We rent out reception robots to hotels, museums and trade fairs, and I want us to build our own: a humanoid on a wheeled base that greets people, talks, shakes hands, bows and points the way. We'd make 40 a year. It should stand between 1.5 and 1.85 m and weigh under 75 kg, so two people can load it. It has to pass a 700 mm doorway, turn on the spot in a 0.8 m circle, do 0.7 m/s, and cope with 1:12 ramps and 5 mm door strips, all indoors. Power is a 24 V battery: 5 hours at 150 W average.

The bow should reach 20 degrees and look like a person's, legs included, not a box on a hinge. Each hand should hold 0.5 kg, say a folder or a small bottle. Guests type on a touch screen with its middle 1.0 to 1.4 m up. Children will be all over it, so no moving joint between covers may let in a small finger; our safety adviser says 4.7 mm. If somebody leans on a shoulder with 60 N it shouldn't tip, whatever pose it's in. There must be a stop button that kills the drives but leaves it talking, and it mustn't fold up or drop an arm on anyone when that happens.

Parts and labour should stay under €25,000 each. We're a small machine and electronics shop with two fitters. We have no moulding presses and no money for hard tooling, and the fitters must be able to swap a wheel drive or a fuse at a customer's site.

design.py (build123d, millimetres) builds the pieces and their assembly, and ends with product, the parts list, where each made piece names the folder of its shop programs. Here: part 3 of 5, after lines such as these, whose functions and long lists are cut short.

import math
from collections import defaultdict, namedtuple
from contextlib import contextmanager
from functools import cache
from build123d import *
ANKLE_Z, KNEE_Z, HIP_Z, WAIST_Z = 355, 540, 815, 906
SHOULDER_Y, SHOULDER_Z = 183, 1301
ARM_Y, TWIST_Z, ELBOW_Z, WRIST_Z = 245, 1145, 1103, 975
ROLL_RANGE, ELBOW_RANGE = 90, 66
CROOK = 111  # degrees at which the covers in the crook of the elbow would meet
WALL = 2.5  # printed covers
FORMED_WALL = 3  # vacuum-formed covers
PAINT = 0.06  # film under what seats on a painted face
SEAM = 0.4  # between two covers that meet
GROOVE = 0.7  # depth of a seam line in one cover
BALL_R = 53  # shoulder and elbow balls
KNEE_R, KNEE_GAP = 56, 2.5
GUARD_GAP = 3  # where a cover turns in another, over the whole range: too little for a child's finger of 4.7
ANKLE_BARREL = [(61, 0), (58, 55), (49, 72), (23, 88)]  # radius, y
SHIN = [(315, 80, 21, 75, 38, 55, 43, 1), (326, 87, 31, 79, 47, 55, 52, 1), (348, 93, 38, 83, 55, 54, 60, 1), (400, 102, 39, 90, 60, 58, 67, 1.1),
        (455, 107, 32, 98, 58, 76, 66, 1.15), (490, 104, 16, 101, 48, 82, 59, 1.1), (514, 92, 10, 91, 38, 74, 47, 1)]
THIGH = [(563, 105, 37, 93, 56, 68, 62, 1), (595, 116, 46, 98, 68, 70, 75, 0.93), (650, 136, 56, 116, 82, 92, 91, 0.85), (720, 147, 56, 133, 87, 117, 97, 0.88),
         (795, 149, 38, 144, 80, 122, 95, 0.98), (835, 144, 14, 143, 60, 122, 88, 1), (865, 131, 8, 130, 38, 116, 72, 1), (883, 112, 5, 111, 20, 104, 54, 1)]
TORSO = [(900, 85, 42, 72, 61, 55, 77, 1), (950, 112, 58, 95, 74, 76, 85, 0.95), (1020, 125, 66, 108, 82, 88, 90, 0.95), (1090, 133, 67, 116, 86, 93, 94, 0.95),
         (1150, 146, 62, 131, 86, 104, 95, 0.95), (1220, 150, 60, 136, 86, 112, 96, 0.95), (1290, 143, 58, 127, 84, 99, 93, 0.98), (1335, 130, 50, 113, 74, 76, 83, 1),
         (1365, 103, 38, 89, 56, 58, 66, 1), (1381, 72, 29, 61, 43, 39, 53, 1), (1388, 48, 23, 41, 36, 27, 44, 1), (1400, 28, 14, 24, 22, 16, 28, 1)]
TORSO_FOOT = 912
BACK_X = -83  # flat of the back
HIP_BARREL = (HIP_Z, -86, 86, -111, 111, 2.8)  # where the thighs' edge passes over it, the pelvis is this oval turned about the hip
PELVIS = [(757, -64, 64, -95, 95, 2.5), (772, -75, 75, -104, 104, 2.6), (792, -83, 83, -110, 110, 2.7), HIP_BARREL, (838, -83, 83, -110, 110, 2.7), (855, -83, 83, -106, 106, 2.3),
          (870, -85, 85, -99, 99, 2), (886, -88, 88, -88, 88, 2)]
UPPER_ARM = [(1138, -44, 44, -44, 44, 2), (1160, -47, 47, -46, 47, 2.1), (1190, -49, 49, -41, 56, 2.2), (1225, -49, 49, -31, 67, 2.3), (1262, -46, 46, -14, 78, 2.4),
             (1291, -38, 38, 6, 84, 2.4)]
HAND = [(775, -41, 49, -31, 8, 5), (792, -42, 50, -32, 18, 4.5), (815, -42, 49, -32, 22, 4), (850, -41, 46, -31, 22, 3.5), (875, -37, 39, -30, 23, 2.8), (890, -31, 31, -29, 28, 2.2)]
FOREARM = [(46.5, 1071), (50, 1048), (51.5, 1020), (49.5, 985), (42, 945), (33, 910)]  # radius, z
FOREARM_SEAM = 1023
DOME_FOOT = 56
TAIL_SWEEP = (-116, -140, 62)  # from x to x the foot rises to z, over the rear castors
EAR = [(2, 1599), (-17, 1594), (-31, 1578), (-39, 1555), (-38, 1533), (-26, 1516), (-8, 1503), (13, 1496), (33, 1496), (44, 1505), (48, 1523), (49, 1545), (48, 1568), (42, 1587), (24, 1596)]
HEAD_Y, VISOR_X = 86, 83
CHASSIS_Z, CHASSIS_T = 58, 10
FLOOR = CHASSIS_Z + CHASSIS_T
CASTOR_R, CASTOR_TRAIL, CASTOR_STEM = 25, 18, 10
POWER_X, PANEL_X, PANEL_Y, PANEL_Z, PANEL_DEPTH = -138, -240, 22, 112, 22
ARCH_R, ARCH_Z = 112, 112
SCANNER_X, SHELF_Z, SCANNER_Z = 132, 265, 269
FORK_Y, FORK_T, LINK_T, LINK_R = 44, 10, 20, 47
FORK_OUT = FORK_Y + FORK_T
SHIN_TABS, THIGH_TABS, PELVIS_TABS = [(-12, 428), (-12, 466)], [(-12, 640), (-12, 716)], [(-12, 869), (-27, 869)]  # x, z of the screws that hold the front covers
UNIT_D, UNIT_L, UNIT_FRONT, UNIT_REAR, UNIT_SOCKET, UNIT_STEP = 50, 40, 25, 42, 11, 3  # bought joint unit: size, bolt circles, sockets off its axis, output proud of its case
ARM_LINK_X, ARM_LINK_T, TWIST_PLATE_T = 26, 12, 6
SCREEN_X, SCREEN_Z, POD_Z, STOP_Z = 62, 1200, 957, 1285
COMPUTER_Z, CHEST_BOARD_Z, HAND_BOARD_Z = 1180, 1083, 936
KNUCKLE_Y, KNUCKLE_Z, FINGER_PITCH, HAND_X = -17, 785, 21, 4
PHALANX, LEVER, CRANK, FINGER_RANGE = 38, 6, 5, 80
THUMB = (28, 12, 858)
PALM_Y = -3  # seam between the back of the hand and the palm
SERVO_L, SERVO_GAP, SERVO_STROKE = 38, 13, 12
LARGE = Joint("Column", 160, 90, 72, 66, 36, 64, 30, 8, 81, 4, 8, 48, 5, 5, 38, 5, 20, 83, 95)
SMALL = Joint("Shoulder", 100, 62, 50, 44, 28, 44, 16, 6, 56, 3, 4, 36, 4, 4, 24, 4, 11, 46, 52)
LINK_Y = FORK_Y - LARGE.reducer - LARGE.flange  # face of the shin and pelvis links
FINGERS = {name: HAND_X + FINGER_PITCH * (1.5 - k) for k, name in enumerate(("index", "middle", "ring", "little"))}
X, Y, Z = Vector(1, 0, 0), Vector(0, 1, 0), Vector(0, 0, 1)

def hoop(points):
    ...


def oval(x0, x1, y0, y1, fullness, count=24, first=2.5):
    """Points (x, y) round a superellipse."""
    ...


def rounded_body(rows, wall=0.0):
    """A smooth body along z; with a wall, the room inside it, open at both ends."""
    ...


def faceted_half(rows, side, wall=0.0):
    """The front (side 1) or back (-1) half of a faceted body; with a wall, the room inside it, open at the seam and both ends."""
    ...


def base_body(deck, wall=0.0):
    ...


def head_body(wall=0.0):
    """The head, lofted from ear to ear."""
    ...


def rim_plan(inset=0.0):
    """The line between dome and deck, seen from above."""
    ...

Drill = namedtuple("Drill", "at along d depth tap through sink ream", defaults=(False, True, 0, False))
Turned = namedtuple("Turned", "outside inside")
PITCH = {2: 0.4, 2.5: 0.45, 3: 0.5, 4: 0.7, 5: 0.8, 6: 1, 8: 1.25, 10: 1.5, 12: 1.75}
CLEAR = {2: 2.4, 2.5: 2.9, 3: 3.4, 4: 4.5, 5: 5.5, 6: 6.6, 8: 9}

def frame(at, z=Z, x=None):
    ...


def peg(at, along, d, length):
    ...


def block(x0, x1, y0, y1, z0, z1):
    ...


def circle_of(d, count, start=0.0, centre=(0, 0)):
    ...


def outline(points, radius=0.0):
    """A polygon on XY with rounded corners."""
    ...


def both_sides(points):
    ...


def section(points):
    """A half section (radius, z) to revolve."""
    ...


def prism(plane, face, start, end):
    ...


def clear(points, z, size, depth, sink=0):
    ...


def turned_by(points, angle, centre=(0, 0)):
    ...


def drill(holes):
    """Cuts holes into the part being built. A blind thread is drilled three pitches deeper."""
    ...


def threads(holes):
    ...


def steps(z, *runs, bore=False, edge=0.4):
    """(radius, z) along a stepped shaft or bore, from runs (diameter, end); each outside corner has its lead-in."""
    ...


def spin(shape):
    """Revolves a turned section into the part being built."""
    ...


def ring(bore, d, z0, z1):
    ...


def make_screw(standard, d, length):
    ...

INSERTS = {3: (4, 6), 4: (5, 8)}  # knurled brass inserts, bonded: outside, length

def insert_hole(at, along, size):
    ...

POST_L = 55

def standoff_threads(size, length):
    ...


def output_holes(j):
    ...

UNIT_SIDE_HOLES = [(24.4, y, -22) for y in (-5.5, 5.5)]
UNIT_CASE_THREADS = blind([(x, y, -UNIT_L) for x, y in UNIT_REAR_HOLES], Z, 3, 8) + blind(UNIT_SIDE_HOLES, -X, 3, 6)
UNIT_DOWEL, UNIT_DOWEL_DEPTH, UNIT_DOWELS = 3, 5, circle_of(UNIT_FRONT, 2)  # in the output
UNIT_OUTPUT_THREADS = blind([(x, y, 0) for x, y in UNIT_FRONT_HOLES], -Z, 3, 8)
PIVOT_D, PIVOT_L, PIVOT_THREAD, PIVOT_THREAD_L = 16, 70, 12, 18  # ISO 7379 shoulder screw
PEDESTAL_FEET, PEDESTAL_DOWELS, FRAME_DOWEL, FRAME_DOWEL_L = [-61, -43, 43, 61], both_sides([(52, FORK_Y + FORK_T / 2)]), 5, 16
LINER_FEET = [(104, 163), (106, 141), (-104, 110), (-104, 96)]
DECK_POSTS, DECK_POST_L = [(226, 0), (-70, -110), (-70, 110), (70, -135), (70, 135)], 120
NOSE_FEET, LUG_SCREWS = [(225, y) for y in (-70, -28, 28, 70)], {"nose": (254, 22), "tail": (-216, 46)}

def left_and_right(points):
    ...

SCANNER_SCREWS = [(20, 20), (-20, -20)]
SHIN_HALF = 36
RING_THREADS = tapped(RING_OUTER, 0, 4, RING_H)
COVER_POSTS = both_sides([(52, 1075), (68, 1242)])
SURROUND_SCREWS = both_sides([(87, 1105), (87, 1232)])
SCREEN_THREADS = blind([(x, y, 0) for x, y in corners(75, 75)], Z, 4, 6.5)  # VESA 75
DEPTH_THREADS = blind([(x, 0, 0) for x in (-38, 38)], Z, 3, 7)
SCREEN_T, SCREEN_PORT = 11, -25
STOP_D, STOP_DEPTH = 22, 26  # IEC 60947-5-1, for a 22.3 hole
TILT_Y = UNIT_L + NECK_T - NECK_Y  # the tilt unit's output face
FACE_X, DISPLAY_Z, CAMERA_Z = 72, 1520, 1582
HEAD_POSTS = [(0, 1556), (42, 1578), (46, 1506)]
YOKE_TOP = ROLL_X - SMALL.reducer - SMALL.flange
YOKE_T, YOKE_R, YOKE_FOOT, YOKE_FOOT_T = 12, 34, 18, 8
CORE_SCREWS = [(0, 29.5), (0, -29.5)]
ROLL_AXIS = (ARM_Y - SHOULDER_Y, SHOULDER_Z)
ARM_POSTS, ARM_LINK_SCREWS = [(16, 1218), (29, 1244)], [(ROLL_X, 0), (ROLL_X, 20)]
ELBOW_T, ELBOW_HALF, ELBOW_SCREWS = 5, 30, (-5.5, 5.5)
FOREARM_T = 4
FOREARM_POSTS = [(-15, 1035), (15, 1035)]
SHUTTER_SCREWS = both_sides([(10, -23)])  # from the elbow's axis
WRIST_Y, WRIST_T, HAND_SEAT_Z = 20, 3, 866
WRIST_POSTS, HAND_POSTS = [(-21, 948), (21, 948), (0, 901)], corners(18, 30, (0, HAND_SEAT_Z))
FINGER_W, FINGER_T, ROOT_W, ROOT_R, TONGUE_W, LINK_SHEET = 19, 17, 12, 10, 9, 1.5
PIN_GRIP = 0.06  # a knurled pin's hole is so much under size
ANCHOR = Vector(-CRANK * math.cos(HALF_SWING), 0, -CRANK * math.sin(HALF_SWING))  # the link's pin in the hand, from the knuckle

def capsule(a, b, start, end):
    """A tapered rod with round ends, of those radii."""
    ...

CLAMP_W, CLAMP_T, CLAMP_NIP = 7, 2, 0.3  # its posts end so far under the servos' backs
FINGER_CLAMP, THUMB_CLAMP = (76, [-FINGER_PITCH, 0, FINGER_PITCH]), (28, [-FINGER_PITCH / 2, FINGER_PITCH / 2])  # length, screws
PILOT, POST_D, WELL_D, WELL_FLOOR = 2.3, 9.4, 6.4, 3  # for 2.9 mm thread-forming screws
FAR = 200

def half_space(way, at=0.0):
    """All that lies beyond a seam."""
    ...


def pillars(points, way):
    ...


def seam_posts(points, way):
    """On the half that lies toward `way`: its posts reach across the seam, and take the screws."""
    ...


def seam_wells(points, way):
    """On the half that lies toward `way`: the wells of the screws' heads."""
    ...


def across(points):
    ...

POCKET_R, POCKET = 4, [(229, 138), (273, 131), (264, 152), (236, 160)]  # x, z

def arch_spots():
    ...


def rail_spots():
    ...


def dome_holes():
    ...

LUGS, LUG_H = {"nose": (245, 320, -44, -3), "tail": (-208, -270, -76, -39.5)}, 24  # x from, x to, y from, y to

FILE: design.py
@cache
def make_dome_lug(end):
    """Bonded into the right half of the dome; it stands on the chassis and is screwed to it."""
    x, y = LUG_SCREWS[end]
    with BuildPart() as part:
        add(block(*LUGS[end], FLOOR, FLOOR + LUG_H))
        add(base_body(False, FORMED_WALL + 0.05), mode=Mode.INTERSECT)
        add(insert_hole((x, -y, FLOOR), Z, 4), mode=Mode.SUBTRACT)
    return part.part


def arch(radius):
    with BuildSketch() as sketch:
        with Locations((0, ARCH_Z - 100)):
            SlotCenterToCenter(200, 2 * radius, rotation=90)
    return sketch.face()


@cache
def make_dome_half():
    """The right half."""
    start, end, high = TAIL_SWEEP
    under_dome = outline([(400, 0), (400, DOME_FOOT), (start, DOME_FOOT), (end, high), (-400, high), (-400, 0)])
    with BuildPart() as part:
        add(base_body(False))
        add(base_body(False, FORMED_WALL), mode=Mode.SUBTRACT)
        add(prism(Plane.XY, rim_plan(), 170, 400), mode=Mode.SUBTRACT)
        add(half_space(-Y), mode=Mode.INTERSECT)
        add([prism(Plane.XZ, arch(ARCH_R), 150, 300), prism(Plane.XZ, outline(POCKET, POCKET_R), 50, 300), prism(Plane.XZ, under_dome, -300, 300)], mode=Mode.SUBTRACT)
        drill(dome_holes())
    return part.part


@cache
def make_dome_pocket():
    """Closes the recess at the right front corner."""
    with BuildPart() as part:
        add(prism(Plane.XY, outline([(221, -185), (221, -138), (260, -103), (283, -103), (283, -185)]), 125, 166))
        add(base_body(False, FORMED_WALL + 0.05), mode=Mode.INTERSECT)
        add(prism(Plane.XY, outline([(228, -190), (228, -138), (262, -108), (274, -108), (274, -190)]), 130, 161), mode=Mode.SUBTRACT)
    return part.part


def strut(start, end, d):
    return peg(start, end - start, d, (end - start).length)


BOSS_DEPTH, STRUT_D, LINER_FOOT_T = FORMED_WALL + 0.3, 10, 8


@cache
def make_arch_liner():
    """The wheel's housing, with a boss and its insert on a strut behind each screw of the dome."""
    spots = arch_spots() + rail_spots()
    rail = [p - n * 16.5 for p, n in rail_spots()]
    with BuildPart() as part:
        add(prism(Plane.XZ, arch(ARCH_R + 3.5), 152, 240))
        add(block(-FAR, FAR, -300, 0, FLOOR, 300), mode=Mode.INTERSECT)
        add(base_body(False, FORMED_WALL + 0.6), mode=Mode.INTERSECT)
        for p, n in spots:
            foot = p - n * 17
            centre = Vector(0, foot.Y, min(foot.Z, ARCH_Z))
            add(strut(foot, centre + (foot - centre).normalized() * ARCH_R, STRUT_D))
            add(peg(p - n * BOSS_DEPTH, -n, STRUT_D + 1, 20))
        for start, end in zip(rail, rail[1:]):
            add(strut(start, end, STRUT_D - 2))
        add([insert_hole(p - n * BOSS_DEPTH, -n, 3) for p, n in spots], mode=Mode.SUBTRACT)
        rocker_way = outline([(-FAR, 0), (-FAR, FLOOR + 9), (-45, FLOOR + 9), (-45, 143), (45, 143), (45, FLOOR + 24), (60, FLOOR + 24), (60, 0)])
        add([prism(Plane.XZ, arch(ARCH_R + 0.5), 154.5, 300), prism(Plane.XZ, rocker_way, 100, 300)], mode=Mode.SUBTRACT)
        add(block(97, ARCH_R + 2, -171, -134, FLOOR, FLOOR + LINER_FOOT_T))
        bridge = [(-90, 0), (-119, 0), (-119, 7), (-154, 9), (-154, 40), (-120, 18), (-115, LINER_FOOT_T), (-90, LINER_FOOT_T)]  # the rear foot reaches over the rocker
        add(prism(Plane.YZ, outline([(y, FLOOR + z) for y, z in bridge]), -111, -97))
        drill(clear([(x, -y) for x, y in LINER_FEET], FLOOR + LINER_FOOT_T, 4, LINER_FOOT_T))
    return part.part


COLLAR = [(278, -80, 80, -104, 104, 3), (303, -64, 64, -90, 90, 3.2), (323, -59, 59, -87, 87, 3.3)]  # round the shins' foot
COLLAR_SCOOP_R = 43
DECK_HEADS = [*left_and_right([(101, 108), (144, 108)]), (192, 0)]  # screw heads round the hump, printed with it
ANKLE_WAYS = [(FORK_OUT + 2, 29, 39), (75, 16, 24)]  # for the pedestal and for the cables: half width, half length in the deck, degrees each way in the shins


def ankle_barrel(out=0.0):
    """The shins' foot is round about the ankle, and the deck's collar lies close to it."""
    (middle, _), *flank = ANKLE_BARREL
    flank = [(y + out * math.sin(math.radians(a)), r + out * math.cos(math.radians(a))) for (r, y), a in zip(flank, (12, 38, 60))]
    with BuildPart() as part:
        with BuildSketch(Plane((0, 0, ANKLE_Z), x_dir=Y, z_dir=(1, 0, 0.1))):
            with BuildLine():
                ThreePointArc((-flank[0][0], flank[0][1]), (0, middle + out), flank[0])
                for s in (1, -1):
                    ThreePointArc([(s * y, r) for y, r in flank])
                    Polyline((s * flank[-1][0], flank[-1][1]), (s * flank[-1][0], 0), (0, 0))
            make_face()
        revolve(axis=Axis((0, 0, ANKLE_Z), Y))
    return part.part


@cache
def deck():
    with BuildPart() as room:
        add(base_body(True, WALL))
        add(prism(Plane.XY, rim_plan(3.5), 140, 400), mode=Mode.INTERSECT)
        add([block(s * SCANNER_X - 28, s * SCANNER_X + 28, -28, 28, SHELF_Z, 400) for s in (1, -1)], mode=Mode.SUBTRACT)
        add([peg((x, y, 100), Z, 20 if y else 14, 300) for x, y in DECK_POSTS], mode=Mode.SUBTRACT)
    with BuildPart() as part:
        add(base_body(True))
        add(prism(Plane.XY, rim_plan(0.6), 155, 400), mode=Mode.INTERSECT)
        for z, x0, x1, width in ((280, 40, 92, 76), (310, 48, 79, 46), (342, 56, 72, 30)):  # fairing ahead of the shins
            with BuildSketch(Plane(((x0 + x1) / 2, 0, z))):
                RectangleRounded(x1 - x0, width, 5)
        loft()
        for x, y in DECK_HEADS:
            at, normal = max(base_body(True).find_intersection_points(Axis((x, y, 0), Z)), key=lambda hit: hit[0].Z)
            add(frame(at - normal * 0.2, normal) * make_screw("ISO7380", 4, 1.5))
        add(rounded_body(COLLAR) - peg((0, -FAR, ANKLE_Z), Y, 2 * COLLAR_SCOOP_R, 2 * FAR))
        add(room.part, mode=Mode.SUBTRACT)
        with BuildSketch(Plane.XZ):  # lower edge of the skirt
            with BuildLine():
                ThreePointArc((-230, 204), (20, 252), (270, 160))
                Polyline((270, 160), (270, 100), (-230, 100), (-230, 204))
            make_face()
        extrude(amount=FAR, both=True, mode=Mode.SUBTRACT)
        add([peg((x, y, FLOOR + DECK_POST_L), Z, 17, 70) for x, y in DECK_POSTS[1:]])  # legs that stand on the deck posts
        add(peg((*DECK_POSTS[0], FLOOR), Z, 15, DECK_POST_L), mode=Mode.SUBTRACT)
        add(ankle_barrel(GUARD_GAP), mode=Mode.SUBTRACT)
        add([prism(Plane.XY, outline(both_sides([(x, -y), (x, y)]), 3), 280, ANKLE_Z) for y, x, _ in ANKLE_WAYS], mode=Mode.SUBTRACT)
        with BuildSketch(Plane.XY.offset(SCANNER_Z)):
            with Locations((SCANNER_X, 0), (-SCANNER_X, 0)):
                RectangleRounded(51, 51, 4)
        extrude(amount=40, mode=Mode.SUBTRACT)
        for x in (SCANNER_X, -SCANNER_X):
            drill(clear([(x + u, v) for u, v in SCANNER_SCREWS], SCANNER_Z, 3, 4) + [Drill(Vector(x, 0, SCANNER_Z), -Z, 18, 4)])
    return part.part


def make_deck_half(side):
    with BuildPart() as part:
        add(deck())
        add(half_space(X * side), mode=Mode.INTERSECT)
    return part.part


# ---------------------------------------------------------------- legs
Accent = namedtuple("Accent", "floor foot top half bottom head")  # x of its pocket, its foot and its top; half width; z from and to
SHIN_ACCENT, THIGH_ACCENT = Accent(54, 64, 74, 38, 350, 458), Accent(87, 95, 105, 40, 646, 748)
SHIN_SEAM, THIGH_SEAM, PELVIS_SEAM = across([(86, 400), (91, 470)]), across([(104, 610), (132, 790)]), across([(100, 818), (83, 870)])
SPEAKER_X, SPEAKER_Y, SPEAKER_Z = 70, 74, 670
GRILLE = [(0, 0), *(p for k in range(1, 5) for p in circle_of(12.5 * k, 6 * k))]
SONAR_X, SONAR_Z = 84.5, 718


def accent_plan(a, inset):
    """Seen from the front; it is open below."""
    with BuildSketch() as sketch:
        add(outline(both_sides([(a.half - inset, a.bottom + min(inset, 0)), (a.half - inset, a.head - inset)])))
        fillet(sketch.vertices().group_by(Axis.Y)[-1], 20 - inset)
    return sketch.face()


def accent_ramp(a):
    """Runs panel and accent out at their lower end."""
    return prism(Plane.XZ, outline([(a.floor + 5, a.bottom - 1), (a.top + 1, a.bottom - 1), (a.top + 1, a.bottom + 55)]), -a.half - 1, a.half + 1)


def make_accent(a):
    with BuildPart() as part:
        loft([Plane.YZ.offset(x) * accent_plan(a, inset) for x, inset in ((a.floor, 0), (a.foot, 0), (a.top, 11))], ruled=True)
        add([prism(Plane.YZ, accent_plan(a, 13), 0, FAR), accent_ramp(a)], mode=Mode.SUBTRACT)
    return part.part


def accent_seat(a):
    """Cuts the accent's pocket, and raises the panel that it frames."""
    add(prism(Plane.YZ, accent_plan(a, -0.2), a.floor, FAR), mode=Mode.SUBTRACT)
    add(prism(Plane.YZ, accent_plan(a, 13.2), a.floor, a.top) - accent_ramp(a))


def accent_pad(a):
    return prism(Plane.YZ, accent_plan(a, -WALL), a.floor - WALL, FAR)


def knee_barrel(wall=0.0):
    r, end = KNEE_R - wall, 100 - wall
    with BuildPart() as part:
        with BuildSketch(Plane((0, 0, KNEE_Z), x_dir=Y, z_dir=(1, 0, 0.3))):
            with BuildLine():
                ThreePointArc((-end, 0), (8 - end, 0.61 * r), (-73, r))
                if wall:
                    Line((-73, r), (73, r))
                else:  # a groove beside each cap
                    Polyline((-73, r), (-72, r - 1.2), (-71, r), (71, r), (72, r - 1.2), (73, r))
                ThreePointArc((73, r), (end - 8, 0.61 * r), (end, 0))
                Line((end, 0), (-end, 0))
            make_face()
        revolve(axis=Axis((0, 0, KNEE_Z), Y))
    return part.part


def tab(y0, y1, z0, z1, reach=-20):
    """A rib from the front wall back past the seam, as the room loses it and as it stands out."""
    return block(-FAR, FAR, y0, y1, z0, z1), block(reach, 5, y0, y1, z0, z1)


TAB_T, LONE_TAB_T = 3, 7  # the thigh's cover has four tabs, those of shin and pelvis one each

def make_shin_shell(side):
    rib, end = tab(LINK_Y, LINK_Y + LONE_TAB_T, 418, 476)
    ledge = block(SHIN_HALF + PAINT, FAR, LINK_Y - 8, LINK_Y + 1, 418, 476)  # sets the cover by the link's front edge
    with BuildPart() as room:
        add(faceted_half(SHIN, side, WALL))
        add([knee_barrel(WALL), ankle_barrel(-WALL)])
        add(pillars(SHIN_SEAM, X) + ([rib, ledge, accent_pad(SHIN_ACCENT)] if side > 0 else []), mode=Mode.SUBTRACT)
    with BuildPart() as part:
        add(faceted_half(SHIN, side))
        add([barrel & half_space(X * side) for barrel in (knee_barrel(), ankle_barrel())])
        add(room.part, mode=Mode.SUBTRACT)
        for y, _, angle in ANKLE_WAYS:
            add(prism(Plane.XZ, outline([(0, ANKLE_Z), *both_sides(turned_by([(0, -90)], angle, (0, ANKLE_Z)))]), -y, y), mode=Mode.SUBTRACT)
        add(block(-48, 27, -77, 77, KNEE_Z + 26, KNEE_Z + 80), mode=Mode.SUBTRACT)  # for the thigh's plates and cables
        if side > 0:
            add(end)
            accent_seat(SHIN_ACCENT)
            drill([Drill(Vector(x, LINK_Y, z), Y, 4.5, LONE_TAB_T) for x, z in SHIN_TABS])
            with BuildSketch(Plane.YZ.offset(50)):  # vent under the knee
                with Locations((0, 478)):
                    SlotOverall(30, 7)
            extrude(amount=30, mode=Mode.SUBTRACT)
            with BuildPart(mode=Mode.SUBTRACT):  # seam under the knee
                with BuildSketch(Plane.YZ.offset(30)):
                    SlotArc(Edge.make_three_point_arc((-70, 524), (0, 499), (70, 524)), 1.4)
                extrude(amount=40)
                add([faceted_half(SHIN, side, GROOVE), knee_barrel(GROOVE)], mode=Mode.SUBTRACT)
            seam_posts(SHIN_SEAM, X)
        else:
            seam_wells(SHIN_SEAM, -X)
    return part.part


def groin(lip=0.0):
    """All that lies above the line of the groin."""
    return prism(Plane.YZ, outline(both_sides([(71 + 0.6 * lip, 803 - lip), (123 + 0.6 * lip, 900 - lip)]), 10 + lip), -FAR, FAR)


def hip_socket():
    _, _, radius, _, half, fullness = HIP_BARREL
    radius, half = radius + GUARD_GAP, half + GUARD_GAP
    with BuildPart() as part:
        with BuildSketch(Plane((0, 0, HIP_Z), x_dir=Y, z_dir=-X)):
            add(Face(hoop(oval(-half, half, -radius, radius, fullness, 48))))
            Rectangle(2 * half - 1, FAR, align=(Align.CENTER, Align.MIN), mode=Mode.INTERSECT)
        revolve(axis=Axis((0, 0, HIP_Z), Y))
    return part.part


def make_thigh_shell(side):
    """A lip along the groin reaches in to the pelvis."""
    tabs = [tab(s * FORK_OUT, s * (FORK_OUT + TAB_T), z - 9, z + 9) for _, z in THIGH_TABS for s in (1, -1)]
    speakers = [(SPEAKER_X - 4, s * SPEAKER_Y, SPEAKER_Z) for s in (1, -1)]
    with BuildPart() as room:
        add(faceted_half(THIGH, side, WALL))
        inside = [rib for rib, _ in tabs] + [accent_pad(THIGH_ACCENT)] + [peg(p, X, 56, 50) for p in speakers]
        add([groin(WALL)] + pillars(THIGH_SEAM, X) + (inside if side > 0 else []), mode=Mode.SUBTRACT)
    with BuildPart() as part:
        add(faceted_half(THIGH, side))
        add(room.part, mode=Mode.SUBTRACT)
        add(peg((0, -86, KNEE_Z), Y, 2 * (KNEE_R + KNEE_GAP), 172), mode=Mode.SUBTRACT)
        add([groin(), hip_socket()], mode=Mode.SUBTRACT)
        if side > 0:
            add([end for _, end in tabs])
            accent_seat(THIGH_ACCENT)
            drill([Drill(Vector(x, s * FORK_OUT, z), Y * s, 4.5, TAB_T) for x, z in THIGH_TABS for s in (1, -1)])
            add([frame(p, X) * Solid.revolve(section([(0, 0), (20.1, 0), (20.1, 4), (18.8, 4), (18.8, 13), (0, 13)]), 360, Axis.Z) for p in speakers], mode=Mode.SUBTRACT)
            holes = [peg((x + 10, y + u, z + v), X, 2.8, 40) for x, y, z in speakers for u, v in GRILLE]
            add(holes + [peg((SONAR_X - 1, y, SONAR_Z), X, 10.6, 30) for y in (-12, 12)], mode=Mode.SUBTRACT)
            seam_posts(THIGH_SEAM, X)
        else:
            seam_wells(THIGH_SEAM, -X)
    return part.part


SPEAKER_SOCKET, SONAR_T = (0, -15.6, -15), 7


def make_speaker():
    with BuildPart() as part:
        revolve(section([(0, -4), (6, -4), (17, 0), (20, 0), (20, -3), (12, -10), (12, -18), (0, -18)]), Axis.Z)
        with Locations(SPEAKER_SOCKET):  # JST PH
            Box(8.4, 6.8, 12.5, align=(Align.CENTER, Align.CENTER, Align.MIN))
            Box(6.2, 4.8, 10, mode=Mode.SUBTRACT)
    return part.part


def make_sonar():
    with BuildPart() as part:
        Box(40, 18, SONAR_T, align=(Align.CENTER, Align.CENTER, Align.MAX))
        with Locations((-12, 0), (12, 0)):
            Cylinder(5, 19.5, align=(Align.CENTER, Align.CENTER, Align.MIN))
        with Locations((0, 0, -SONAR_T)):  # JST XH
            Box(12.7, 6.1, 11, mode=Mode.SUBTRACT)
    return part.part


RING_Z, RING_TOP, RING_LUG_R, RING_SCREW_Z, RING_SCREW_TURN = 886, 909, 80, 872, 26


def ring_screws(side):
    """Seats and directions of the two screws that hold a half of the waist ring."""
    ways = [Vector(*turned_by([(side, 0)], s * RING_SCREW_TURN)[0]) for s in (1, -1)]
    return [(way * (RING_LUG_R + 5) + Z * RING_SCREW_Z, way) for way in ways]


@cache
def pelvis():
    with BuildPart() as room:
        add(rounded_body(PELVIS, WALL))
        add([*pillars(PELVIS_SEAM, X), ring(2 * RING_LUG_R + 1, 220, RING_Z - 3, RING_Z + 5)], mode=Mode.SUBTRACT)
        add([peg(way * RING_LUG_R + Z * RING_SCREW_Z, way, POST_D, 20) for side in (1, -1) for _, way in ring_screws(side)], mode=Mode.SUBTRACT)
        add(block(2, FAR, LINK_Y - LINK_T - LONE_TAB_T, LINK_Y - LINK_T, 856, 878), mode=Mode.SUBTRACT)
    with BuildPart() as part:
        add(rounded_body(PELVIS))
        add(room.part, mode=Mode.SUBTRACT)
    return part.part


def make_pelvis_shell(side):
    y = LINK_Y - LINK_T
    with BuildPart() as part:
        add(pelvis())
        add(half_space(X * side), mode=Mode.INTERSECT)
        add([cut for at, way in ring_screws(side) for cut in (peg(at, way, WELL_D, 8), peg(at, -way, 3.2, 9))], mode=Mode.SUBTRACT)
        if side > 0:
            add(tab(y - LONE_TAB_T, y, 856, 878, -35)[1])
            drill([Drill(Vector(x, y, z), -Y, 4.5, LONE_TAB_T) for x, z in PELVIS_TABS])
            seam_posts(PELVIS_SEAM, X)
        else:
            seam_wells(PELVIS_SEAM, -X)
    return part.part


def make_waist_ring_half():
    with BuildPart() as part:
        with BuildSketch(Plane.XZ):
            with BuildLine():
                ThreePointArc((88, RING_Z), (86, 899), (81, RING_TOP))
                Polyline((81, RING_TOP), (76, RING_TOP), (81, 897), (81, RING_Z), (88, RING_Z))
            make_face()
        revolve(axis=Axis.Z)
        add(half_space(-X), mode=Mode.INTERSECT)
        face = RING_LUG_R - 2 * PAINT
        lug = outline([(face - 9, RING_SCREW_Z - 5), (face, RING_SCREW_Z - 5), (face, RING_Z), (83, RING_Z), (83, RING_Z + 4), (face - 9, RING_Z + 4)])
        for at, way in ring_screws(-1):
            add(prism(Plane((0, 0, 0), x_dir=way, z_dir=way.cross(Z)), lug, -4.5, 4.5))
            add(peg(at, -way, PILOT, 20), mode=Mode.SUBTRACT)
        add([peg((0, 0, 895), Vector(x, y), 3, 90) for x, y in circle_of(2, 3)[1:]], mode=Mode.SUBTRACT)
    return part.part


# ---------------------------------------------------------------- torso
NECK_HOLE_R = 46
ARM_HOLE, ARM_HOLE_DROP = (66, 61), 8  # its edge follows the shoulder's ball, and keeps fingers from the pitch stop
BEZEL_X, BEZEL_T = SCREEN_X + SCREEN_T + 0.3, 2
POD = (120, 48)
MICROPHONE_SLOT = (1356, 20, 7)  # z, length, width
VENTS, VENT = [COMPUTER_Z + 14 * k for k in range(-2, 3)], (70, 7)


def screen_window(inset=0.0):
    with BuildSketch() as sketch:
        add(outline(both_sides([(76 - inset, 1006 + inset), (76 - inset, 1326 - inset)])))
        fillet(sketch.vertices().group_by(Axis.Y)[0], 40 - inset)
        fillet(sketch.vertices().group_by(Axis.Y)[-1], 22 - inset)
    return sketch.face()


def slot(width, height, z, turn=0):
    with BuildSketch() as sketch:
        with Locations((0, z)):
            SlotOverall(width, height, rotation=turn)
    return sketch.face()


def arm_hole():
    return slot(*ARM_HOLE, SHOULDER_Z - ARM_HOLE_DROP, 90)


def torso_windows(side):
    if side > 0:
        return [screen_window(), slot(POD[0] - 3.4, POD[1] - 3.4, POD_Z), slot(*MICROPHONE_SLOT[1:], MICROPHONE_SLOT[0], 90)]
    return [slot(*VENT, z) for z in VENTS]


LAP, LAP_T, LAP_PLAY, LAP_SCREW_X = 15, 3, 0.25, -8
LAPS = {"flank": (924, 1250, [955, 1085, 1215]), "shoulder": (1348, 1379, [1368])}  # z from, z to, and of their screws


@cache
def lap_spots(name):
    """The seats of a right strip's screws on the back cover, and the normals there."""
    hits = [min(torso_body(-1).find_intersection_points(Axis((LAP_SCREW_X, -FAR, z), Y)), key=lambda hit: hit[0].Y) for z in LAPS[name][2]]
    return [(p, n * math.copysign(1, -n.Y)) for p, n in hits]


def back_holes():
    laps = [(Vector(p.X, s * p.Y, p.Z), Vector(n.X, s * n.Y, n.Z)) for name in LAPS for p, n in lap_spots(name) for s in (1, -1)]
    return ([Drill(Vector(BACK_X, y, z), X, 5, FORMED_WALL) for y, z in COVER_POSTS] + [Drill(Vector(BACK_X, 0, STOP_Z), X, STOP_D + 0.5, FORMED_WALL)]
            + [Drill(p + n, -n, CLEAR[3], FORMED_WALL + 2) for p, n in laps])


@cache
def torso_body(side, wall=0.0):
    body = faceted_half(TORSO, side, wall)
    return body if side > 0 else body - block(BACK_X + wall, -FAR, -FAR, FAR, 800, 1500)


def make_torso_shell(side):
    with BuildPart() as part:
        add(torso_body(side))
        add(torso_body(side, FORMED_WALL), mode=Mode.SUBTRACT)
        add([block(-FAR, FAR, -FAR, FAR, 800, TORSO_FOOT), peg((0, 0, 1360), Z, 2 * NECK_HOLE_R, 50), prism(Plane.XZ, arm_hole(), -FAR, FAR)], mode=Mode.SUBTRACT)
        add([prism(Plane.YZ, window, side * 50, side * FAR) for window in torso_windows(side)], mode=Mode.SUBTRACT)
        if side < 0:
            drill(back_holes())
    return part.part


@cache
def make_lap_strip(name):
    """The right one. It is bonded into the chest and reaches under the back cover's edge, which is screwed to it."""
    foot, top, _ = LAPS[name]
    with BuildPart() as part:
        for side, play, start in ((1, 0.05, 0), (-1, LAP_PLAY, 0.5)):
            skin = faceted_half(TORSO, side, FORMED_WALL + play) & block(start, side * LAP, -FAR, -NECK_HOLE_R - 20, foot, top)
            add(skin - faceted_half(TORSO, side, FORMED_WALL + LAP_T + play))
        add([peg(p - n * (BOSS_DEPTH + 0.5), -n, POST_D, 7.5) for p, n in lap_spots(name)])
        add([insert_hole(p - n * (BOSS_DEPTH + 0.1), -n, 3) for p, n in lap_spots(name)], mode=Mode.SUBTRACT)
    return part.part


def make_screen_surround():
    back = BEZEL_X + BEZEL_T
    with BuildPart() as part:
        add(prism(Plane.YZ, screen_window(0.4), back, FAR))
        add(Pos(1.5, 0, 0) * faceted_half(TORSO, 1), mode=Mode.INTERSECT)
        add(block(back, FAR, -84, 84, 1100, 1250) & faceted_half(TORSO, 1, FORMED_WALL + 0.05))  # flanges bonded behind the chest
        for y, z in SURROUND_SCREWS:
            add([block(back, back + 4, math.copysign(73, y), y, z - 4, z + 4), peg((SCREEN_X, y, z), X, POST_D, back + 4 - SCREEN_X)])
        add([prism(Plane.YZ, screen_window(4), 0, FAR), *(peg((SCREEN_X, y, z), X, PILOT, 9) for y, z in SURROUND_SCREWS)], mode=Mode.SUBTRACT)
    return part.part


def make_bezel():
    with BuildPart() as part:
        with BuildSketch():
            add(screen_window(0.5))
            with Locations((0, SCREEN_Z - 2)):
                RectangleRounded(135, 226, 8, mode=Mode.SUBTRACT)
            with Locations((0, 1030)):
                Circle(4, mode=Mode.SUBTRACT)
        extrude(amount=BEZEL_T)
    return part.part


def make_camera_pod():
    with BuildPart() as part:
        add(prism(Plane.YZ, slot(*POD, POD_Z), 72, 92))
        fillet(part.faces().sort_by(Axis.X)[-1].edges(), 7)
        add(Pos(0.05, 0, 0) * faceted_half(TORSO, 1), mode=Mode.SUBTRACT)
        add(prism(Plane.YZ, slot(POD[0] - 4, POD[1] - 4, POD_Z), 72, 89))  # spigot through the chest
        add(prism(Plane.YZ, slot(92, 27, POD_Z), 70, 82.5), mode=Mode.SUBTRACT)
        loft([Plane.YZ.offset(82) * slot(72, 13, POD_Z), Plane.YZ.offset(93) * slot(98, 28, POD_Z)], mode=Mode.SUBTRACT)
    return part.part


def make_collar_half():
    r = NECK_HOLE_R - 0.05
    with BuildPart() as part:
        with BuildSketch(Plane.XZ):
            with BuildLine():
                Polyline((r - 2, 1387), (r - 2, 1381), (r, 1381), (r, 1389))
                ThreePointArc((r, 1389), (30, 1400), (23.5, 1419))
                Polyline((23.5, 1419), (23.5, 1458), (22, 1458), (22, 1419))
                ThreePointArc((22, 1419), (28.3, 1399), (r - 2, 1387))
            make_face()
        revolve(axis=Axis.Z)
        add(half_space(-X), mode=Mode.INTERSECT)
    return part.part


# ---------------------------------------------------------------- head
HEAD_SEAM = [(x, 0, z) for x, z in ((-44, 1630), (44, 1635), (-78, 1584), (-83, 1524), (72, 1424))]
VISOR_WALL, EAR_DEPTH, EAR_RIB_X, PANEL_SEAM_Y = 2, 4, 30, 57


def ear(size, y):
    cx, cz = (sum(p[k] for p in EAR) / len(EAR) for k in (0, 1))
    return hoop([Vector(cx + (x - cx) * size, y, cz + (z - cz) * size) for x, z in EAR])


@cache
def head():
    with BuildPart() as room:
        add(head_body(WALL))
        add(block(-FAR, VISOR_X - WALL, EAR_DEPTH + WALL - HEAD_Y, HEAD_Y - EAR_DEPTH - WALL, 1300, 1700), mode=Mode.INTERSECT)
        add(pillars(HEAD_SEAM, Y) + [peg((x, TILT_Y + 3, z), Y, POST_D, 80) for x, z in HEAD_POSTS], mode=Mode.SUBTRACT)
    with BuildPart() as part:
        add(head_body())
        add(block(VISOR_X, FAR, -FAR, FAR, 1300, 1700), mode=Mode.SUBTRACT)
        add(room.part, mode=Mode.SUBTRACT)
        add(prism(Plane.YZ, outline(both_sides([(46, DISPLAY_Z - 48), (46, DISPLAY_Z + 48), (20, CAMERA_Z + 20)]), 12), VISOR_X - 4, FAR), mode=Mode.SUBTRACT)
        for s in (1, -1):
            rib = peg((EAR_RIB_X, s * (HEAD_Y - EAR_DEPTH - 6.5), 1480), Z, 16, 130)
            add(Solid.make_loft([ear(0.78, s * (HEAD_Y - EAR_DEPTH)), ear(0.99, s * (HEAD_Y + 0.5))]) - rib, mode=Mode.SUBTRACT)
        for z, x0, x1, width in ((1484, -36, 29, 52), (1400, -96, 70, 62)):  # the neck's way over the range of the tilt
            with BuildSketch(Plane(((x0 + x1) / 2, 0, z))):
                RectangleRounded(x1 - x0, width, 24)
        loft(mode=Mode.SUBTRACT)
        add(peg((61, -FAR, 1589), Y, 4, 2 * FAR), mode=Mode.SUBTRACT)  # sound ports at the temples
        add([block(-FAR, FAR, s * PANEL_SEAM_Y, s * (PANEL_SEAM_Y + 1), 1300, 1700) - head_body(GROOVE) for s in (1, -1)], mode=Mode.SUBTRACT)  # seam round each side panel
    return part.part


def make_head_shell(side):
    with BuildPart() as part:
        add(head())
        add(half_space(Y * side), mode=Mode.INTERSECT)
        if side > 0:
            seam_posts(HEAD_SEAM, Y)
            add([peg((x, TILT_Y + 3, z), Y, PILOT, 9) for x, z in HEAD_POSTS], mode=Mode.SUBTRACT)
        else:
            seam_wells(HEAD_SEAM, -Y)
    return part.part


def make_visor():
    with BuildPart() as part:
        add(head_body())
        add(block(VISOR_X + PAINT, FAR, -FAR, FAR, 1300, 1700), mode=Mode.INTERSECT)
        add(head_body(VISOR_WALL), mode=Mode.SUBTRACT)
    return part.part


# ---------------------------------------------------------------- right arm, about its own upright axis
SHOULDER_SLOT = 20
UPPER_ARM_SEAM = [(0, -35, 1172), (0, 40, 1172), (0, -10, 1250), (0, 62, 1240)]
FOREARM_SEAM_SCREWS = [(41, 0, 1031), (31, 0, 1047), (-41, 0, 1036)]
WRIST_SEAM, CUFF_SEAM = [(-41, 0, 1004)], [(23.5, 0, 901), (-23.5, 0, 901)]
SPLICE_ROWS, SPLICE_TURN, SPLICE_R = (992, 1003), 14, 42  # four screws in front: z, degrees from the seam; inside of the plate that they draw up
PALM_SEAM = [(-26, PALM_Y, 858), (0, PALM_Y, HAND_SEAT_Z)]
CUFF_Z, CUFF_R = 890.5, 32


def ball(y, z, radius):
    return Solid.make_sphere(radius, Plane((0, y, z), x_dir=(0, 0.6, 0.8), z_dir=X), -90, 90)


def crook(way, wall=0.0):
    """The flat in the crook of the elbow that leaves a finger room when it is fully bent, above (way 1) or below."""
    turn = math.radians((180 - CROOK) / 2)
    plane = Plane((0, 0, ELBOW_Z), x_dir=Y, z_dir=(math.cos(turn), 0, -way * math.sin(turn)))
    return prism(plane, outline(both_sides([(100, -120), (100, 120)])), -0.7 - wall, 60)


def make_shoulder_core():
    """The black ball inside the shoulder, in the yoke's directions."""
    web = YOKE_TOP - YOKE_T
    with BuildPart() as part:
        with BuildSketch(Plane.XZ):
            Circle(BALL_R - WALL - 0.8)
            Circle(BALL_R - WALL - 2.8, mode=Mode.SUBTRACT)
            add(outline([(26, web), (48, web), (48, web - 2), (26, web - 2)]))
            add(outline([(1, -23), (60, -23), (60, 23), (1, 23)]), mode=Mode.INTERSECT)
        revolve(axis=Axis.Z)
        add(block(0, 60, -YOKE_FOOT - 1, YOKE_FOOT + 1, -30, 30), mode=Mode.SUBTRACT)
        drill(clear(CORE_SCREWS, web, 3, 2))
    return part.part


@cache
def upper_arm():
    front = ARM_LINK_X + ARM_LINK_T
    with BuildPart() as room:
        add(rounded_body(UPPER_ARM, WALL))
        add(block(-FAR, FAR, -FAR, FAR, UPPER_ARM[-1][0] - WALL, 1400), mode=Mode.SUBTRACT)
        add(ball(*ROLL_AXIS, BALL_R - WALL))
        add(peg((-40, *ROLL_AXIS), -X, 35, 11.5))  # room in the rear cap for the driver's leads
        add([crook(1, WALL), *pillars(UPPER_ARM_SEAM, X), *(peg((front, y, z), X, POST_D, 30) for y, z in ARM_POSTS)], mode=Mode.SUBTRACT)
    with BuildPart() as part:
        add(rounded_body(UPPER_ARM))
        add(ball(*ROLL_AXIS, BALL_R))
        cap = Solid.revolve(section([(0, -54), (17, -54), (20, -52), (21, -45), (21, 45), (20, 52), (17, 54), (0, 54)]), 360, Axis.Z)
        add(frame((0, *ROLL_AXIS), X) * cap)
        add(crook(1), mode=Mode.SUBTRACT)
        add(room.part, mode=Mode.SUBTRACT)
        extrude(Plane.YZ * outline([(-20, 1292), (62, 1292), (62, 1281), (140, 1281), (140, 1400), (-20, 1400)]), SHOULDER_SLOT, both=True, mode=Mode.SUBTRACT)
        add(ball(0, ELBOW_Z, BALL_R + 1), mode=Mode.SUBTRACT)
    return part.part


@cache
def make_upper_arm_shell(side):
    with BuildPart() as part:
        add(upper_arm())
        add(half_space(X * side), mode=Mode.INTERSECT)
        if side > 0:
            seam_posts(UPPER_ARM_SEAM, X)
            add([peg((ARM_LINK_X + ARM_LINK_T, y, z), X, PILOT, 7.6) for y, z in ARM_POSTS], mode=Mode.SUBTRACT)
        else:
            seam_wells(UPPER_ARM_SEAM, -X)
    return part.part


ELBOW_SLOT = (UNIT_L / 2 - 0.7, 31)  # the way of the forearm's bracket and its wires
SLOT_RIB = (2, 43)  # inside the ball along the slot's edge: thickness, and how near it comes to the elbow's axis
CASE_SCREWS = [(ELBOW_HALF - 4, UNIT_L / 2 + z, ELBOW_Z + y) for _, y, z in UNIT_SIDE_HOLES]  # the front cover's second pair, into the actuator


@cache
def make_elbow_shell(side):
    y = -(UNIT_L + ELBOW_T) / 2
    sweep = [(80 * math.sin(math.radians(a)), ELBOW_Z - 80 * math.cos(math.radians(a))) for a in (-24, 15, 55, ELBOW_RANGE + 23)]
    rib = prism(Plane.XZ, outline([(0, ELBOW_Z), *sweep]), -ELBOW_SLOT[0], SLOT_RIB[0] - ELBOW_SLOT[0]) - peg((0, 0, ELBOW_Z), Y, 2 * SLOT_RIB[1], 40)
    pads = [block(side * ELBOW_HALF, side * 60, y - 4.5, y + 4.5, ELBOW_Z - 10, ELBOW_Z + 10), rib]
    if side > 0:
        pads.append(block(20, 60, CASE_SCREWS[0][1] - 4.5, CASE_SCREWS[0][1] + 4.5, ELBOW_Z - 10, ELBOW_Z + 10) - peg((0, -20, ELBOW_Z), Y, UNIT_D + 2 * PAINT, 40))
    with BuildPart() as part:
        add(ball(0, ELBOW_Z, BALL_R))
        add(ball(0, ELBOW_Z, BALL_R - WALL).cut(*pads), mode=Mode.SUBTRACT)
        add(half_space(X * side), mode=Mode.INTERSECT)
        add([peg((0, 0, ELBOW_Z + 30), Z, UNIT_D + 3, 40), prism(Plane.XZ, outline([(0, ELBOW_Z), *sweep]), -ELBOW_SLOT[1], -ELBOW_SLOT[0])], mode=Mode.SUBTRACT)
        seam_wells([(side * ELBOW_HALF, y, ELBOW_Z + z) for z in ELBOW_SCREWS], X * side)
        if side > 0:
            seam_wells(CASE_SCREWS, X)
            add([peg(p, -X, 3.2, 4) for p in CASE_SCREWS], mode=Mode.SUBTRACT)
    return part.part


SHUTTER_Y, SHUTTER_T, SHUTTER_LIP = UNIT_L / 2 + FOREARM_T, 2, 0.5  # a longer lip would meet the arm twist's stop pin


def make_elbow_shutter():
    """Turns with the forearm just under the ball's slot. Between its lip and the slot's rib 4.2 mm stay open: too little for a child's finger."""
    r = BALL_R - WALL - 0.8
    with BuildPart() as part:
        with BuildSketch(Plane.XZ):
            Circle(r)
            Circle(r - SHUTTER_T, mode=Mode.SUBTRACT)
            add(outline([(17, SHUTTER_Y), (42, SHUTTER_Y), (42, SHUTTER_Y + SHUTTER_T), (17, SHUTTER_Y + SHUTTER_T)]))
            add(outline([(1, SHUTTER_Y - SHUTTER_LIP), (60, SHUTTER_Y - SHUTTER_LIP), (60, ELBOW_SLOT[1] + 2), (1, ELBOW_SLOT[1] + 2)]), mode=Mode.INTERSECT)
        revolve(axis=Axis.Z)
        extrude(outline(both_sides([(5, 0), (5, -29), (18, -29), (18, -60)])), 40, mode=Mode.SUBTRACT)  # for the wires and their tie
        drill(clear(SHUTTER_SCREWS, SHUTTER_Y + SHUTTER_T, 3, SHUTTER_T))
    return part.part


@cache
def forearm_body(wall=0.0):
    line = [(r - wall, z) for r, z in FOREARM]
    (top_r, top), (end_r, end), past = line[0], line[-1], 1 if wall else 0
    cuff = [(CUFF_R - wall - 1, end - 1), (CUFF_R - wall - 1, CUFF_Z - past)] if wall else [(CUFF_R - 1, end - 1), (CUFF_R + 0.5, end - 3), (CUFF_R + 0.5, CUFF_Z + 2), (CUFF_R - 1, CUFF_Z)]
    with BuildPart() as part:
        with BuildSketch(Plane((0, 0, 0), x_dir=(-0.6, 0.8, 0), z_dir=(0.8, 0.6, 0))):
            with BuildLine():
                Spline(line)
                Polyline([(end_r, end), *cuff, (0, CUFF_Z - past), (0, top + past), *[(top_r, top + past)] * past, (top_r, top)])
            make_face()
        revolve(axis=Axis.Z)
    return part.part


@cache
def make_forearm_shell(side):
    """Above the seam of the wrist's twist: the inner (side 1) or outer half."""
    posts = [(x, UNIT_L / 2 + FOREARM_T, z) for x, z in FOREARM_POSTS]
    with BuildPart() as part:
        add(forearm_body())
        add([crook(-1), block(-FAR, FAR, -FAR, FAR, 800, FOREARM_SEAM + 0.5)], mode=Mode.SUBTRACT)
        add(forearm_body(WALL).cut(crook(-1, WALL), *pillars(FOREARM_SEAM_SCREWS, Y), *(peg(p, Y, POST_D, 40) for p in posts)), mode=Mode.SUBTRACT)
        add(ball(0, ELBOW_Z, BALL_R + 1), mode=Mode.SUBTRACT)
        add(half_space(Y * side), mode=Mode.INTERSECT)
        if side > 0:
            seam_posts(FOREARM_SEAM_SCREWS, Y)
            add([peg(p, Y, PILOT, 10) for p in posts], mode=Mode.SUBTRACT)
        else:
            seam_wells(FOREARM_SEAM_SCREWS, -Y)
    return part.part


@cache
def splice_spots(side):
    ways = [Axis((0, 0, z), Vector(*turned_by([(1, 0)], side * SPLICE_TURN)[0])) for z in SPLICE_ROWS]
    return [max(forearm_body().find_intersection_points(way), key=lambda hit: hit[0].X) for way in ways]


def make_wrist_splice():
    with BuildPart() as part:
        add(prism(Plane.YZ, outline(both_sides([(16, SPLICE_ROWS[0] - 5), (16, SPLICE_ROWS[1] + 5)]), 3), 30, 60))
        add(forearm_body(WALL + 2 * PAINT), mode=Mode.INTERSECT)
        add(peg((0, 0, WRIST_Z), Z, 2 * SPLICE_R, 50), mode=Mode.SUBTRACT)
        add([peg(p, -n, 1.7, 12) for side in (1, -1) for p, n in splice_spots(side)], mode=Mode.SUBTRACT)
    return part.part


@cache
def make_wrist_shell(side):
    posts = [(x, -WRIST_Y, z) for x, z in WRIST_POSTS]
    with BuildPart() as part:
        add(forearm_body())
        add(block(-FAR, FAR, -FAR, FAR, FOREARM_SEAM - 0.5, 1200), mode=Mode.SUBTRACT)
        add(forearm_body(WALL).cut(*pillars(WRIST_SEAM + CUFF_SEAM, Y), *(peg(p, -Y, POST_D, 40) for p in posts)), mode=Mode.SUBTRACT)
        add(half_space(Y * side), mode=Mode.INTERSECT)
        add([peg(p + n, -n, CLEAR[2], WALL + 2) for p, n in splice_spots(side)], mode=Mode.SUBTRACT)
        seam_posts(WRIST_SEAM if side < 0 else CUFF_SEAM, Y * side)
        seam_wells(CUFF_SEAM if side < 0 else WRIST_SEAM, Y * side)
        if side < 0:
            add([peg(p, -Y, PILOT, 8) for p in posts], mode=Mode.SUBTRACT)
    return part.part


SERVO_Z = KNUCKLE_Z + SERVO_GAP  # the finger servos' noses
FINGER_CLAMP_AT, THUMB_CLAMP_AT = Vector(HAND_X, KNUCKLE_Y + 2 * LEVER, SERVO_Z + 5), Vector(THUMB) - (0, 2 * LEVER, SERVO_GAP + 7.5)
KNUCKLE_ROD, KNUCKLE_SEAM = 85, 792
RODS = [(3, KNUCKLE_Y, KNUCKLE_Z), (2, KNUCKLE_Y + ANCHOR.X, KNUCKLE_Z + ANCHOR.Z)]  # diameter, y, z
# The rods slide through four lugs; only the last, which is drilled after painting, grips their knurls
ROD_HOLES = [Drill(Vector(HAND_X + 47, y, z), -X, d, 47 - 1.5 * FINGER_PITCH) for d, y, z in RODS]
KNURL_L = 4.5


def make_hand_rod(d):
    with BuildPart() as part:
        spin(Turned(steps(0, (d - 0.02, KNUCKLE_ROD - KNURL_L), (d + PIN_GRIP, KNUCKLE_ROD), edge=d / 10), None))
    return part.part


def clamp_posts(clamp, at, way, d, length):
    return [peg(at + X * x + way * CLAMP_NIP, way, d, length) for x in clamp[1]]


@cache
def make_hand_back(drilled=True):
    ear_z, reach = SERVO_Z + SERVO_L + 3.5, 2 * FINGER_PITCH - 0.5
    with BuildPart() as room:
        add(rounded_body(HAND, WALL))
        beds = [block(-60, 60, -60, KNUCKLE_Y + 3, 700, SERVO_Z + 9), block(-60, 60, -60, KNUCKLE_Y, ear_z - 9, ear_z + 4), block(-16, 16, -60, -WRIST_Y, SERVO_Z, 887)]
        add(beds + pillars(PALM_SEAM, Y) + clamp_posts(FINGER_CLAMP, FINGER_CLAMP_AT, -Y, 6.4, 12), mode=Mode.SUBTRACT)
    with BuildPart() as swing:  # the fingers' way, round the lugs between them
        add(block(HAND_X - reach, HAND_X + reach, KNUCKLE_Y - ROOT_R - 0.5, 40, 700, KNUCKLE_Z + ROOT_R + 0.6))
        with BuildSketch(Plane.YZ):
            with Locations((KNUCKLE_Y, KNUCKLE_Z)):
                Circle(8)
                add(outline([(-12, -7), (0, -7), (3, 0), (3, 12), (-12, 12)]))
        extrude(amount=60, both=True, mode=Mode.SUBTRACT)
        add([block(x - ROOT_W / 2 - 0.25, x + ROOT_W / 2 + 0.25, KNUCKLE_Y - ROOT_R - 0.5, 40, 700, KNUCKLE_Z + ROOT_R + 0.6) for x in FINGERS.values()])
    with BuildPart() as part:
        add(rounded_body(HAND))
        add([Solid.make_sphere(9, Plane((x, KNUCKLE_Y - 8.5 + abs(x - HAND_X) / 12, KNUCKLE_Z + 0.5)), -90, 90) for x in FINGERS.values()])  # knuckles
        add([capsule((x, KNUCKLE_Y - 12 + abs(x - HAND_X) / 20, KNUCKLE_Z + 14), (0.9 * x, KNUCKLE_Y - 11 + abs(x - HAND_X) / 20, KNUCKLE_Z + 38), 5, 2.5) for x in FINGERS.values()])  # ribs
        add(block(-60, 60, -60, 0, KNUCKLE_SEAM, KNUCKLE_SEAM + 1.2) - rounded_body(HAND, GROOVE), mode=Mode.SUBTRACT)
        add(capsule((53.4, -20.5, 812), (52.9, -20.3, 819), 6, 6), mode=Mode.SUBTRACT)  # dimple in the front edge
        add(room.part, mode=Mode.SUBTRACT)
        add(half_space(-Y, -PALM_Y), mode=Mode.INTERSECT)
        add(swing.part, mode=Mode.SUBTRACT)
        cuts = [block(x - 6.1, x + 6.1, KNUCKLE_Y, 0, SERVO_Z - 4, SERVO_Z + 10) for x in FINGERS.values()] + clamp_posts(FINGER_CLAMP, FINGER_CLAMP_AT, -Y, 1.7, 6)
        cuts += [peg((x, KNUCKLE_Y, ear_z), -Y, 1.7, 6) for x in FINGERS.values()] + [insert_hole((x, -WRIST_Y, z), -Y, 3) for x, z in HAND_POSTS]
        add(cuts + [peg((HAND_X - 47, y, z), X, d + 0.2, 47 + 1.5 * FINGER_PITCH) for d, y, z in RODS], mode=Mode.SUBTRACT)
        if drilled:
            drill(ROD_HOLES)
        seam_posts(PALM_SEAM, -Y)
    return part.part


@cache
def make_palm():
    x, y, z = THUMB
    ear_z = z - SERVO_GAP - SERVO_L - 3.5
    with BuildPart() as room:
        add(rounded_body(HAND, WALL))
        add([block(-60, 60, -60, 60, 700, SERVO_Z + 0.5), block(x - 7, x + 7, y, 60, 700, z - SERVO_GAP - 4), *pillars(PALM_SEAM, Y)], mode=Mode.SUBTRACT)
        add(clamp_posts(THUMB_CLAMP, THUMB_CLAMP_AT, Y, 8, 40), mode=Mode.SUBTRACT)
    with BuildPart() as part:
        add(rounded_body(HAND))
        add(room.part, mode=Mode.SUBTRACT)
        add(block(-60, 60, PALM_Y + SEAM / 2, 60, SERVO_Z - 2, 1000), mode=Mode.INTERSECT)
        add(peg((x - 12, y, z), X, 17, 24))  # the thumb's lugs
        cuts = [block(x - ROOT_W / 2 - 0.25, x + ROOT_W / 2 + 0.25, y - 12.5, 60, z - SERVO_GAP, z + 19), block(x - 10, x + 10, y + 2, 60, z + 11, z + 24), peg((x - 13, y, z), X, 2 - PIN_GRIP, 40), peg((x, y, ear_z), Y, 1.7, 5.2)]
        add(cuts + clamp_posts(THUMB_CLAMP, THUMB_CLAMP_AT, Y, 1.7, 6), mode=Mode.SUBTRACT)
        seam_wells(PALM_SEAM, Y)
    return part.part


# ================================================================ list of pieces
PIECES = {}
SILVER, BLUE, BLACK = "#c3c5c9 metallic paint", "#86b9e8 paint", "black paint"


def made(name, material, finish):
    PIECES[name] = {"folder": name.lower().replace(" ", "_"), "material": material, "finish": finish}


def bought(name, what, finish=None, grams=None, **more):
    PIECES[name] = {"bought": what, **({"finish": finish} if finish else {}), **({"grams": grams} if grams else {}), **more}


ALU, ALU_SHEET, STEEL = "aluminium 6061-T6", "aluminium 5052-H32", "mild steel S235"
STRONG_ALU, STRONG_STEEL, TEMPERED_STEEL = "aluminium 7075-T6", "structural steel S355", "alloy steel 42CrMo4"
PANEL_THREAD = [{"male": True, "d": 20, "pitch": 1, "from": [0, 0, 0], "to": [0, 0, -PANEL_DEPTH]}]

made("Chassis", STEEL, BLACK)
CASTOR = "twin-wheel swivel castor, 50 mm polyurethane wheels, stem M10, 58 high, 50 kg"
bought("Castor plate", CASTOR, "zinc steel", 30, material="steel",
       threads=[{"male": True, "d": CASTOR_STEM, "pitch": PITCH[CASTOR_STEM], "from": [0, 0, CHASSIS_Z], "to": [0, 0, FLOOR - 0.5]}])
bought("Castor fork", CASTOR, "zinc steel", 60, material="steel")
bought("Castor wheel", CASTOR, "black plastic", 28)
made("Bearing block", ALU, "aluminium")
made("Rocker", STEEL, BLACK)
made("Pivot block", ALU, "aluminium")
made("Pivot hanger", ALU, "aluminium")
bought("Pivot screw", "shoulder screw ISO 7379 16 x 70, M12, with thread lock", "blackened steel", 160, material="steel",
       threads=[{"male": True, "d": PIVOT_THREAD, "pitch": PITCH[PIVOT_THREAD], "from": [0, 0, 0], "to": [0, 0, -PIVOT_THREAD_L]}])
bought("Pivot bush", "PTFE-lined plain bush 16 x 18 x 15", "steel", 6, material="steel")
bought("Thrust washer", "polymer thrust washer 16 x 24 x 1.5", "black plastic", 0.5, material="PA6")
made("Rocker stop", ALU, "aluminium")
bought("Rocker buffer", "self-adhesive polyurethane rubber buffer 10 x 3", "black rubber", 0.3, material="rubber")
bought("Braking resistor", "aluminium-housed braking resistor 2.2 ohm 100 W, IP65, with leads and a self-resetting 110 C thermal cut-out", "aluminium", 160, material="aluminium")
GEARMOTOR = "brushless gear motor 24 V 120 W, 36:1, 10 N m, with cross-drilled shaft, RS-485 driver with enable input, encoder, and spring-applied brake with release input"
bought("Wheel gearmotor", GEARMOTOR, "blackened steel", 1350)
bought("Wheel gearmotor shaft", GEARMOTOR, "steel", 65, material="steel")
made("Axle", "steel C45", "blackened steel")
bought("Axle pin", "coiled spring pin ISO 8750 4 x 24", "blackened steel", 1.6, material="spring steel")
bought("Axle key", "parallel key DIN 6885 A 5 x 5 x 22", "steel", 4, material="steel")
made("Wheel rim", ALU, "aluminium")
made("Hub cap", ALU, "aluminium")
bought("Tyre", "solid rubber tyre 200 x 50", "black rubber", 1150, material="rubber")
bought("Battery", "protected lithium-ion battery 25.2 V 40 Ah in a hard case, with BMS, charge control, thermistor and 25 A fuse", "#24508c plastic", 7000)
bought("Battery pad", "self-adhesive EPDM foam strip 25 x 3, 200 long", "black rubber", 3, material="foam")
made("Battery strap", STEEL, BLACK)
made("Power board", "FR4", "green plastic")
made("Rear panel", STEEL, BLACK)
bought("Main switch", "latching push switch M20, 36 V 25 A", "black plastic", 25, threads=PANEL_THREAD)
bought("Brake release switch", "key switch M20, 36 V 5 A, whose key comes out only when it is off", "chrome", 35, threads=PANEL_THREAD)
bought("Reset button", "momentary push switch M20, 36 V 2 A", "blue plastic", 20, threads=PANEL_THREAD)
bought("Panel spacer", "steel spacer 4.3 x 10 x 10", "zinc steel", 5, material="steel")
bought("Range sensor", "time-of-flight sensor, 8 x 8 zones over 45 degrees, 4 m, 24 V 0.5 W, RS-485", "black plastic", 9)
made("Nose frame", "resin", "#3a3a3c plastic")
bought("Charging socket", "two-pin charging socket M20, 36 V 7 A", "chrome", 25, threads=PANEL_THREAD)

bought("Panel nut", "panel nut M20 x 1", "chrome", 4, material="brass", threads=[{"male": False, "d": 20, "pitch": 1, "from": [0, 0, 0], "to": [0, 0, 3]}])
bought("Stop button nut", "panel nut M22 x 1", "chrome", 4, material="brass", threads=[{"male": False, "d": STOP_D, "pitch": 1, "from": [0, 0, 0], "to": [0, 0, 3]}])
made("Scanner shelf", ALU_SHEET, "aluminium")
bought("Laser scanner", "2D laser scanner, 270 degrees, 20 m, 24 V 3 W, RS-485", "black plastic", 120)
made("Pedestal drive plate", ALU, "aluminium")
made("Pedestal idler plate", ALU, "aluminium")
made("Thigh drive plate", ALU, "aluminium")
made("Thigh idler plate", ALU, "aluminium")
made("Fork spacer", ALU, "aluminium")
made("Shin link", ALU, "aluminium")
made("Pelvis link", ALU, "aluminium")
for number, use in (("6801", "Rotor"), ("6004", "Wheel")):
    bought(f"{use} bearing inner ring", f"BEARING {number}")
    bought(f"{use} bearing outer ring", f"BEARING {number}")
bought("Idler bearing inner ring", "sealed ball bearing 6810, 50 x 65 x 7", "steel", 20, material="steel")
bought("Idler bearing outer ring", "sealed ball bearing 6810, 50 x 65 x 7", "steel", 32, material="steel")
# The motors are wound for 0.22 and 0.13 N m per A
for j, size, watts, grams in ((LARGE, 25, 100, (740, 400, 110, 300, 110)), (SMALL, 17, 55, (250, 150, 40, 65, 30))):
    reducer = f"strain wave reducer size {size}, {j.ratio}:1, with crossed roller bearing"
    motor = f"frameless brushless motor {j.stator} x {j.stack}, 24 V {watts} W, with three Hall sensors"
    for part, what, finish, mass in zip(("circular spline", "flexspline", "wave generator", "stator", "rotor"), [reducer] * 3 + [motor] * 2, ("blackened steel", "steel", "steel", "copper", "steel"), grams):
        bought(f"{j.name} {part}", what, finish, mass, material="steel")
    PIECES[f"{j.name} flexspline"]["threads"] = threads(output_holes(j))
    made(f"{j.name} motor housing", ALU, "aluminium")
    made(f"{j.name} bearing shield", ALU, "aluminium")
    made(f"{j.name} rotor shaft", "steel C45", "blackened steel")
    made(f"{j.name} encoder tube", "stainless steel 304", "stainless steel")
made("Column end cap", ALU, "aluminium")
BRAKE = "spring-applied brake 56 x 14, 24 V 6 W, 1.3 N m"  # 208 N m at the joint: 1.9 times the greatest load
bought("Column brake", BRAKE, "blackened steel", 185, material="steel")
bought("Column brake disc", BRAKE, "steel", 15, material="steel")
bought("Output encoder magnet", "diametric NdFeB ring magnet 22 x 10 x 2", "steel", 4.5, material="steel")
made("Magnet hub", ALU, "aluminium")
bought("Set screw M2x4 with thread lock", "ISO4026 M2x4")
bought("Stop pin", "hardened dowel pin ISO 8734 4 x 16", "steel", 1.6, material="steel")
bought("Waist stop pin", "hardened dowel pin ISO 8734 8 x 32", "steel", 12.5, material="steel")
bought("Frame dowel", f"ISO2338 {FRAME_DOWEL}x{FRAME_DOWEL_L}")
bought("Output dowel", f"ISO2338 {UNIT_DOWEL}x8")
for size, (_, length) in INSERTS.items():
    bought(f"Threaded insert M{size}", f"INSERT M{size}x{length}")
made("Driver spacer", "ABS", "black plastic")
made("Driver board", "FR4", "green plastic")
made("Waist plate", ALU, "aluminium")
SLEWING = "four-point slewing bearing 35 x 95 x 15"
bought("Waist bearing inner ring", SLEWING, "steel", 240, material="steel")
bought("Waist bearing outer ring", SLEWING, "steel", 380, material="steel", threads=threads(RING_THREADS))
made("Waist gear", "steel C45", "blackened steel")
made("Waist pinion", "steel C45", "blackened steel")
UNIT = "hollow-shaft servo actuator 50 x 40, 24 V 25 W, 6 N m, with gearing, output bearing, RS-485 driver and two encoders"
bought("Joint actuator", UNIT, "black aluminium", 177, material="aluminium", threads=threads(UNIT_CASE_THREADS))
bought("Joint actuator output", UNIT, "steel", 50, material="steel", threads=threads(UNIT_OUTPUT_THREADS))
made("Turntable", ALU, "aluminium")
made("Spine plate", ALU, "aluminium")
made("Waist bracket", ALU, "aluminium")
made("Waist post", ALU, "aluminium")
made("Shoulder beam", ALU, "aluminium")
made("Shoulder mount", ALU, "aluminium")
made("Neck plate", ALU, "aluminium")
bought("Microphone", "USB microphone array, 5 V 0.3 W", "black plastic", 12)
made("Chest tray", ALU, "aluminium")
bought("Computer", "fan-cooled embedded computer 12-30 V 35 W with RS-485, USB and audio amplifier", "black aluminium", 680)
made("Chest board", "FR4", "green plastic")
made("Screen carrier", ALU, "aluminium")
bought("Touch screen", "10.1 inch touch display, USB-C, 5 V 6 W", "#101418 plastic", 520, threads=threads(SCREEN_THREADS))
bought("Depth camera", "stereo depth camera, USB-C, 5 V 2 W", "#50545a plastic", 72, threads=threads(DEPTH_THREADS))
bought("Stop button", "latching emergency stop button M22, two break contacts, 24 V 2 A", "red plastic", 35, threads=[{**PANEL_THREAD[0], "d": STOP_D, "to": [0, 0, -STOP_DEPTH]}])
bought("Cover post", "hexagon standoff M4 x 55, male and female", "brass", 22, material="brass", threads=standoff_threads(4, POST_L))
bought("Deck post", "hexagon standoff M5 x 120, male and female", "zinc steel", 50, material="steel", threads=standoff_threads(5, DECK_POST_L))
bought("Clinch nut", "CLINCH M4")
bought("Cable bush", "ribbed nylon push-in bush for an 11 mm hole", "black plastic", 0.2, material="PA6")
bought("Yoke bush", "ribbed nylon push-in bush for a 9 mm hole", "black plastic", 0.3, material="PA6")
made("Neck bracket", STRONG_STEEL, "blackened steel")
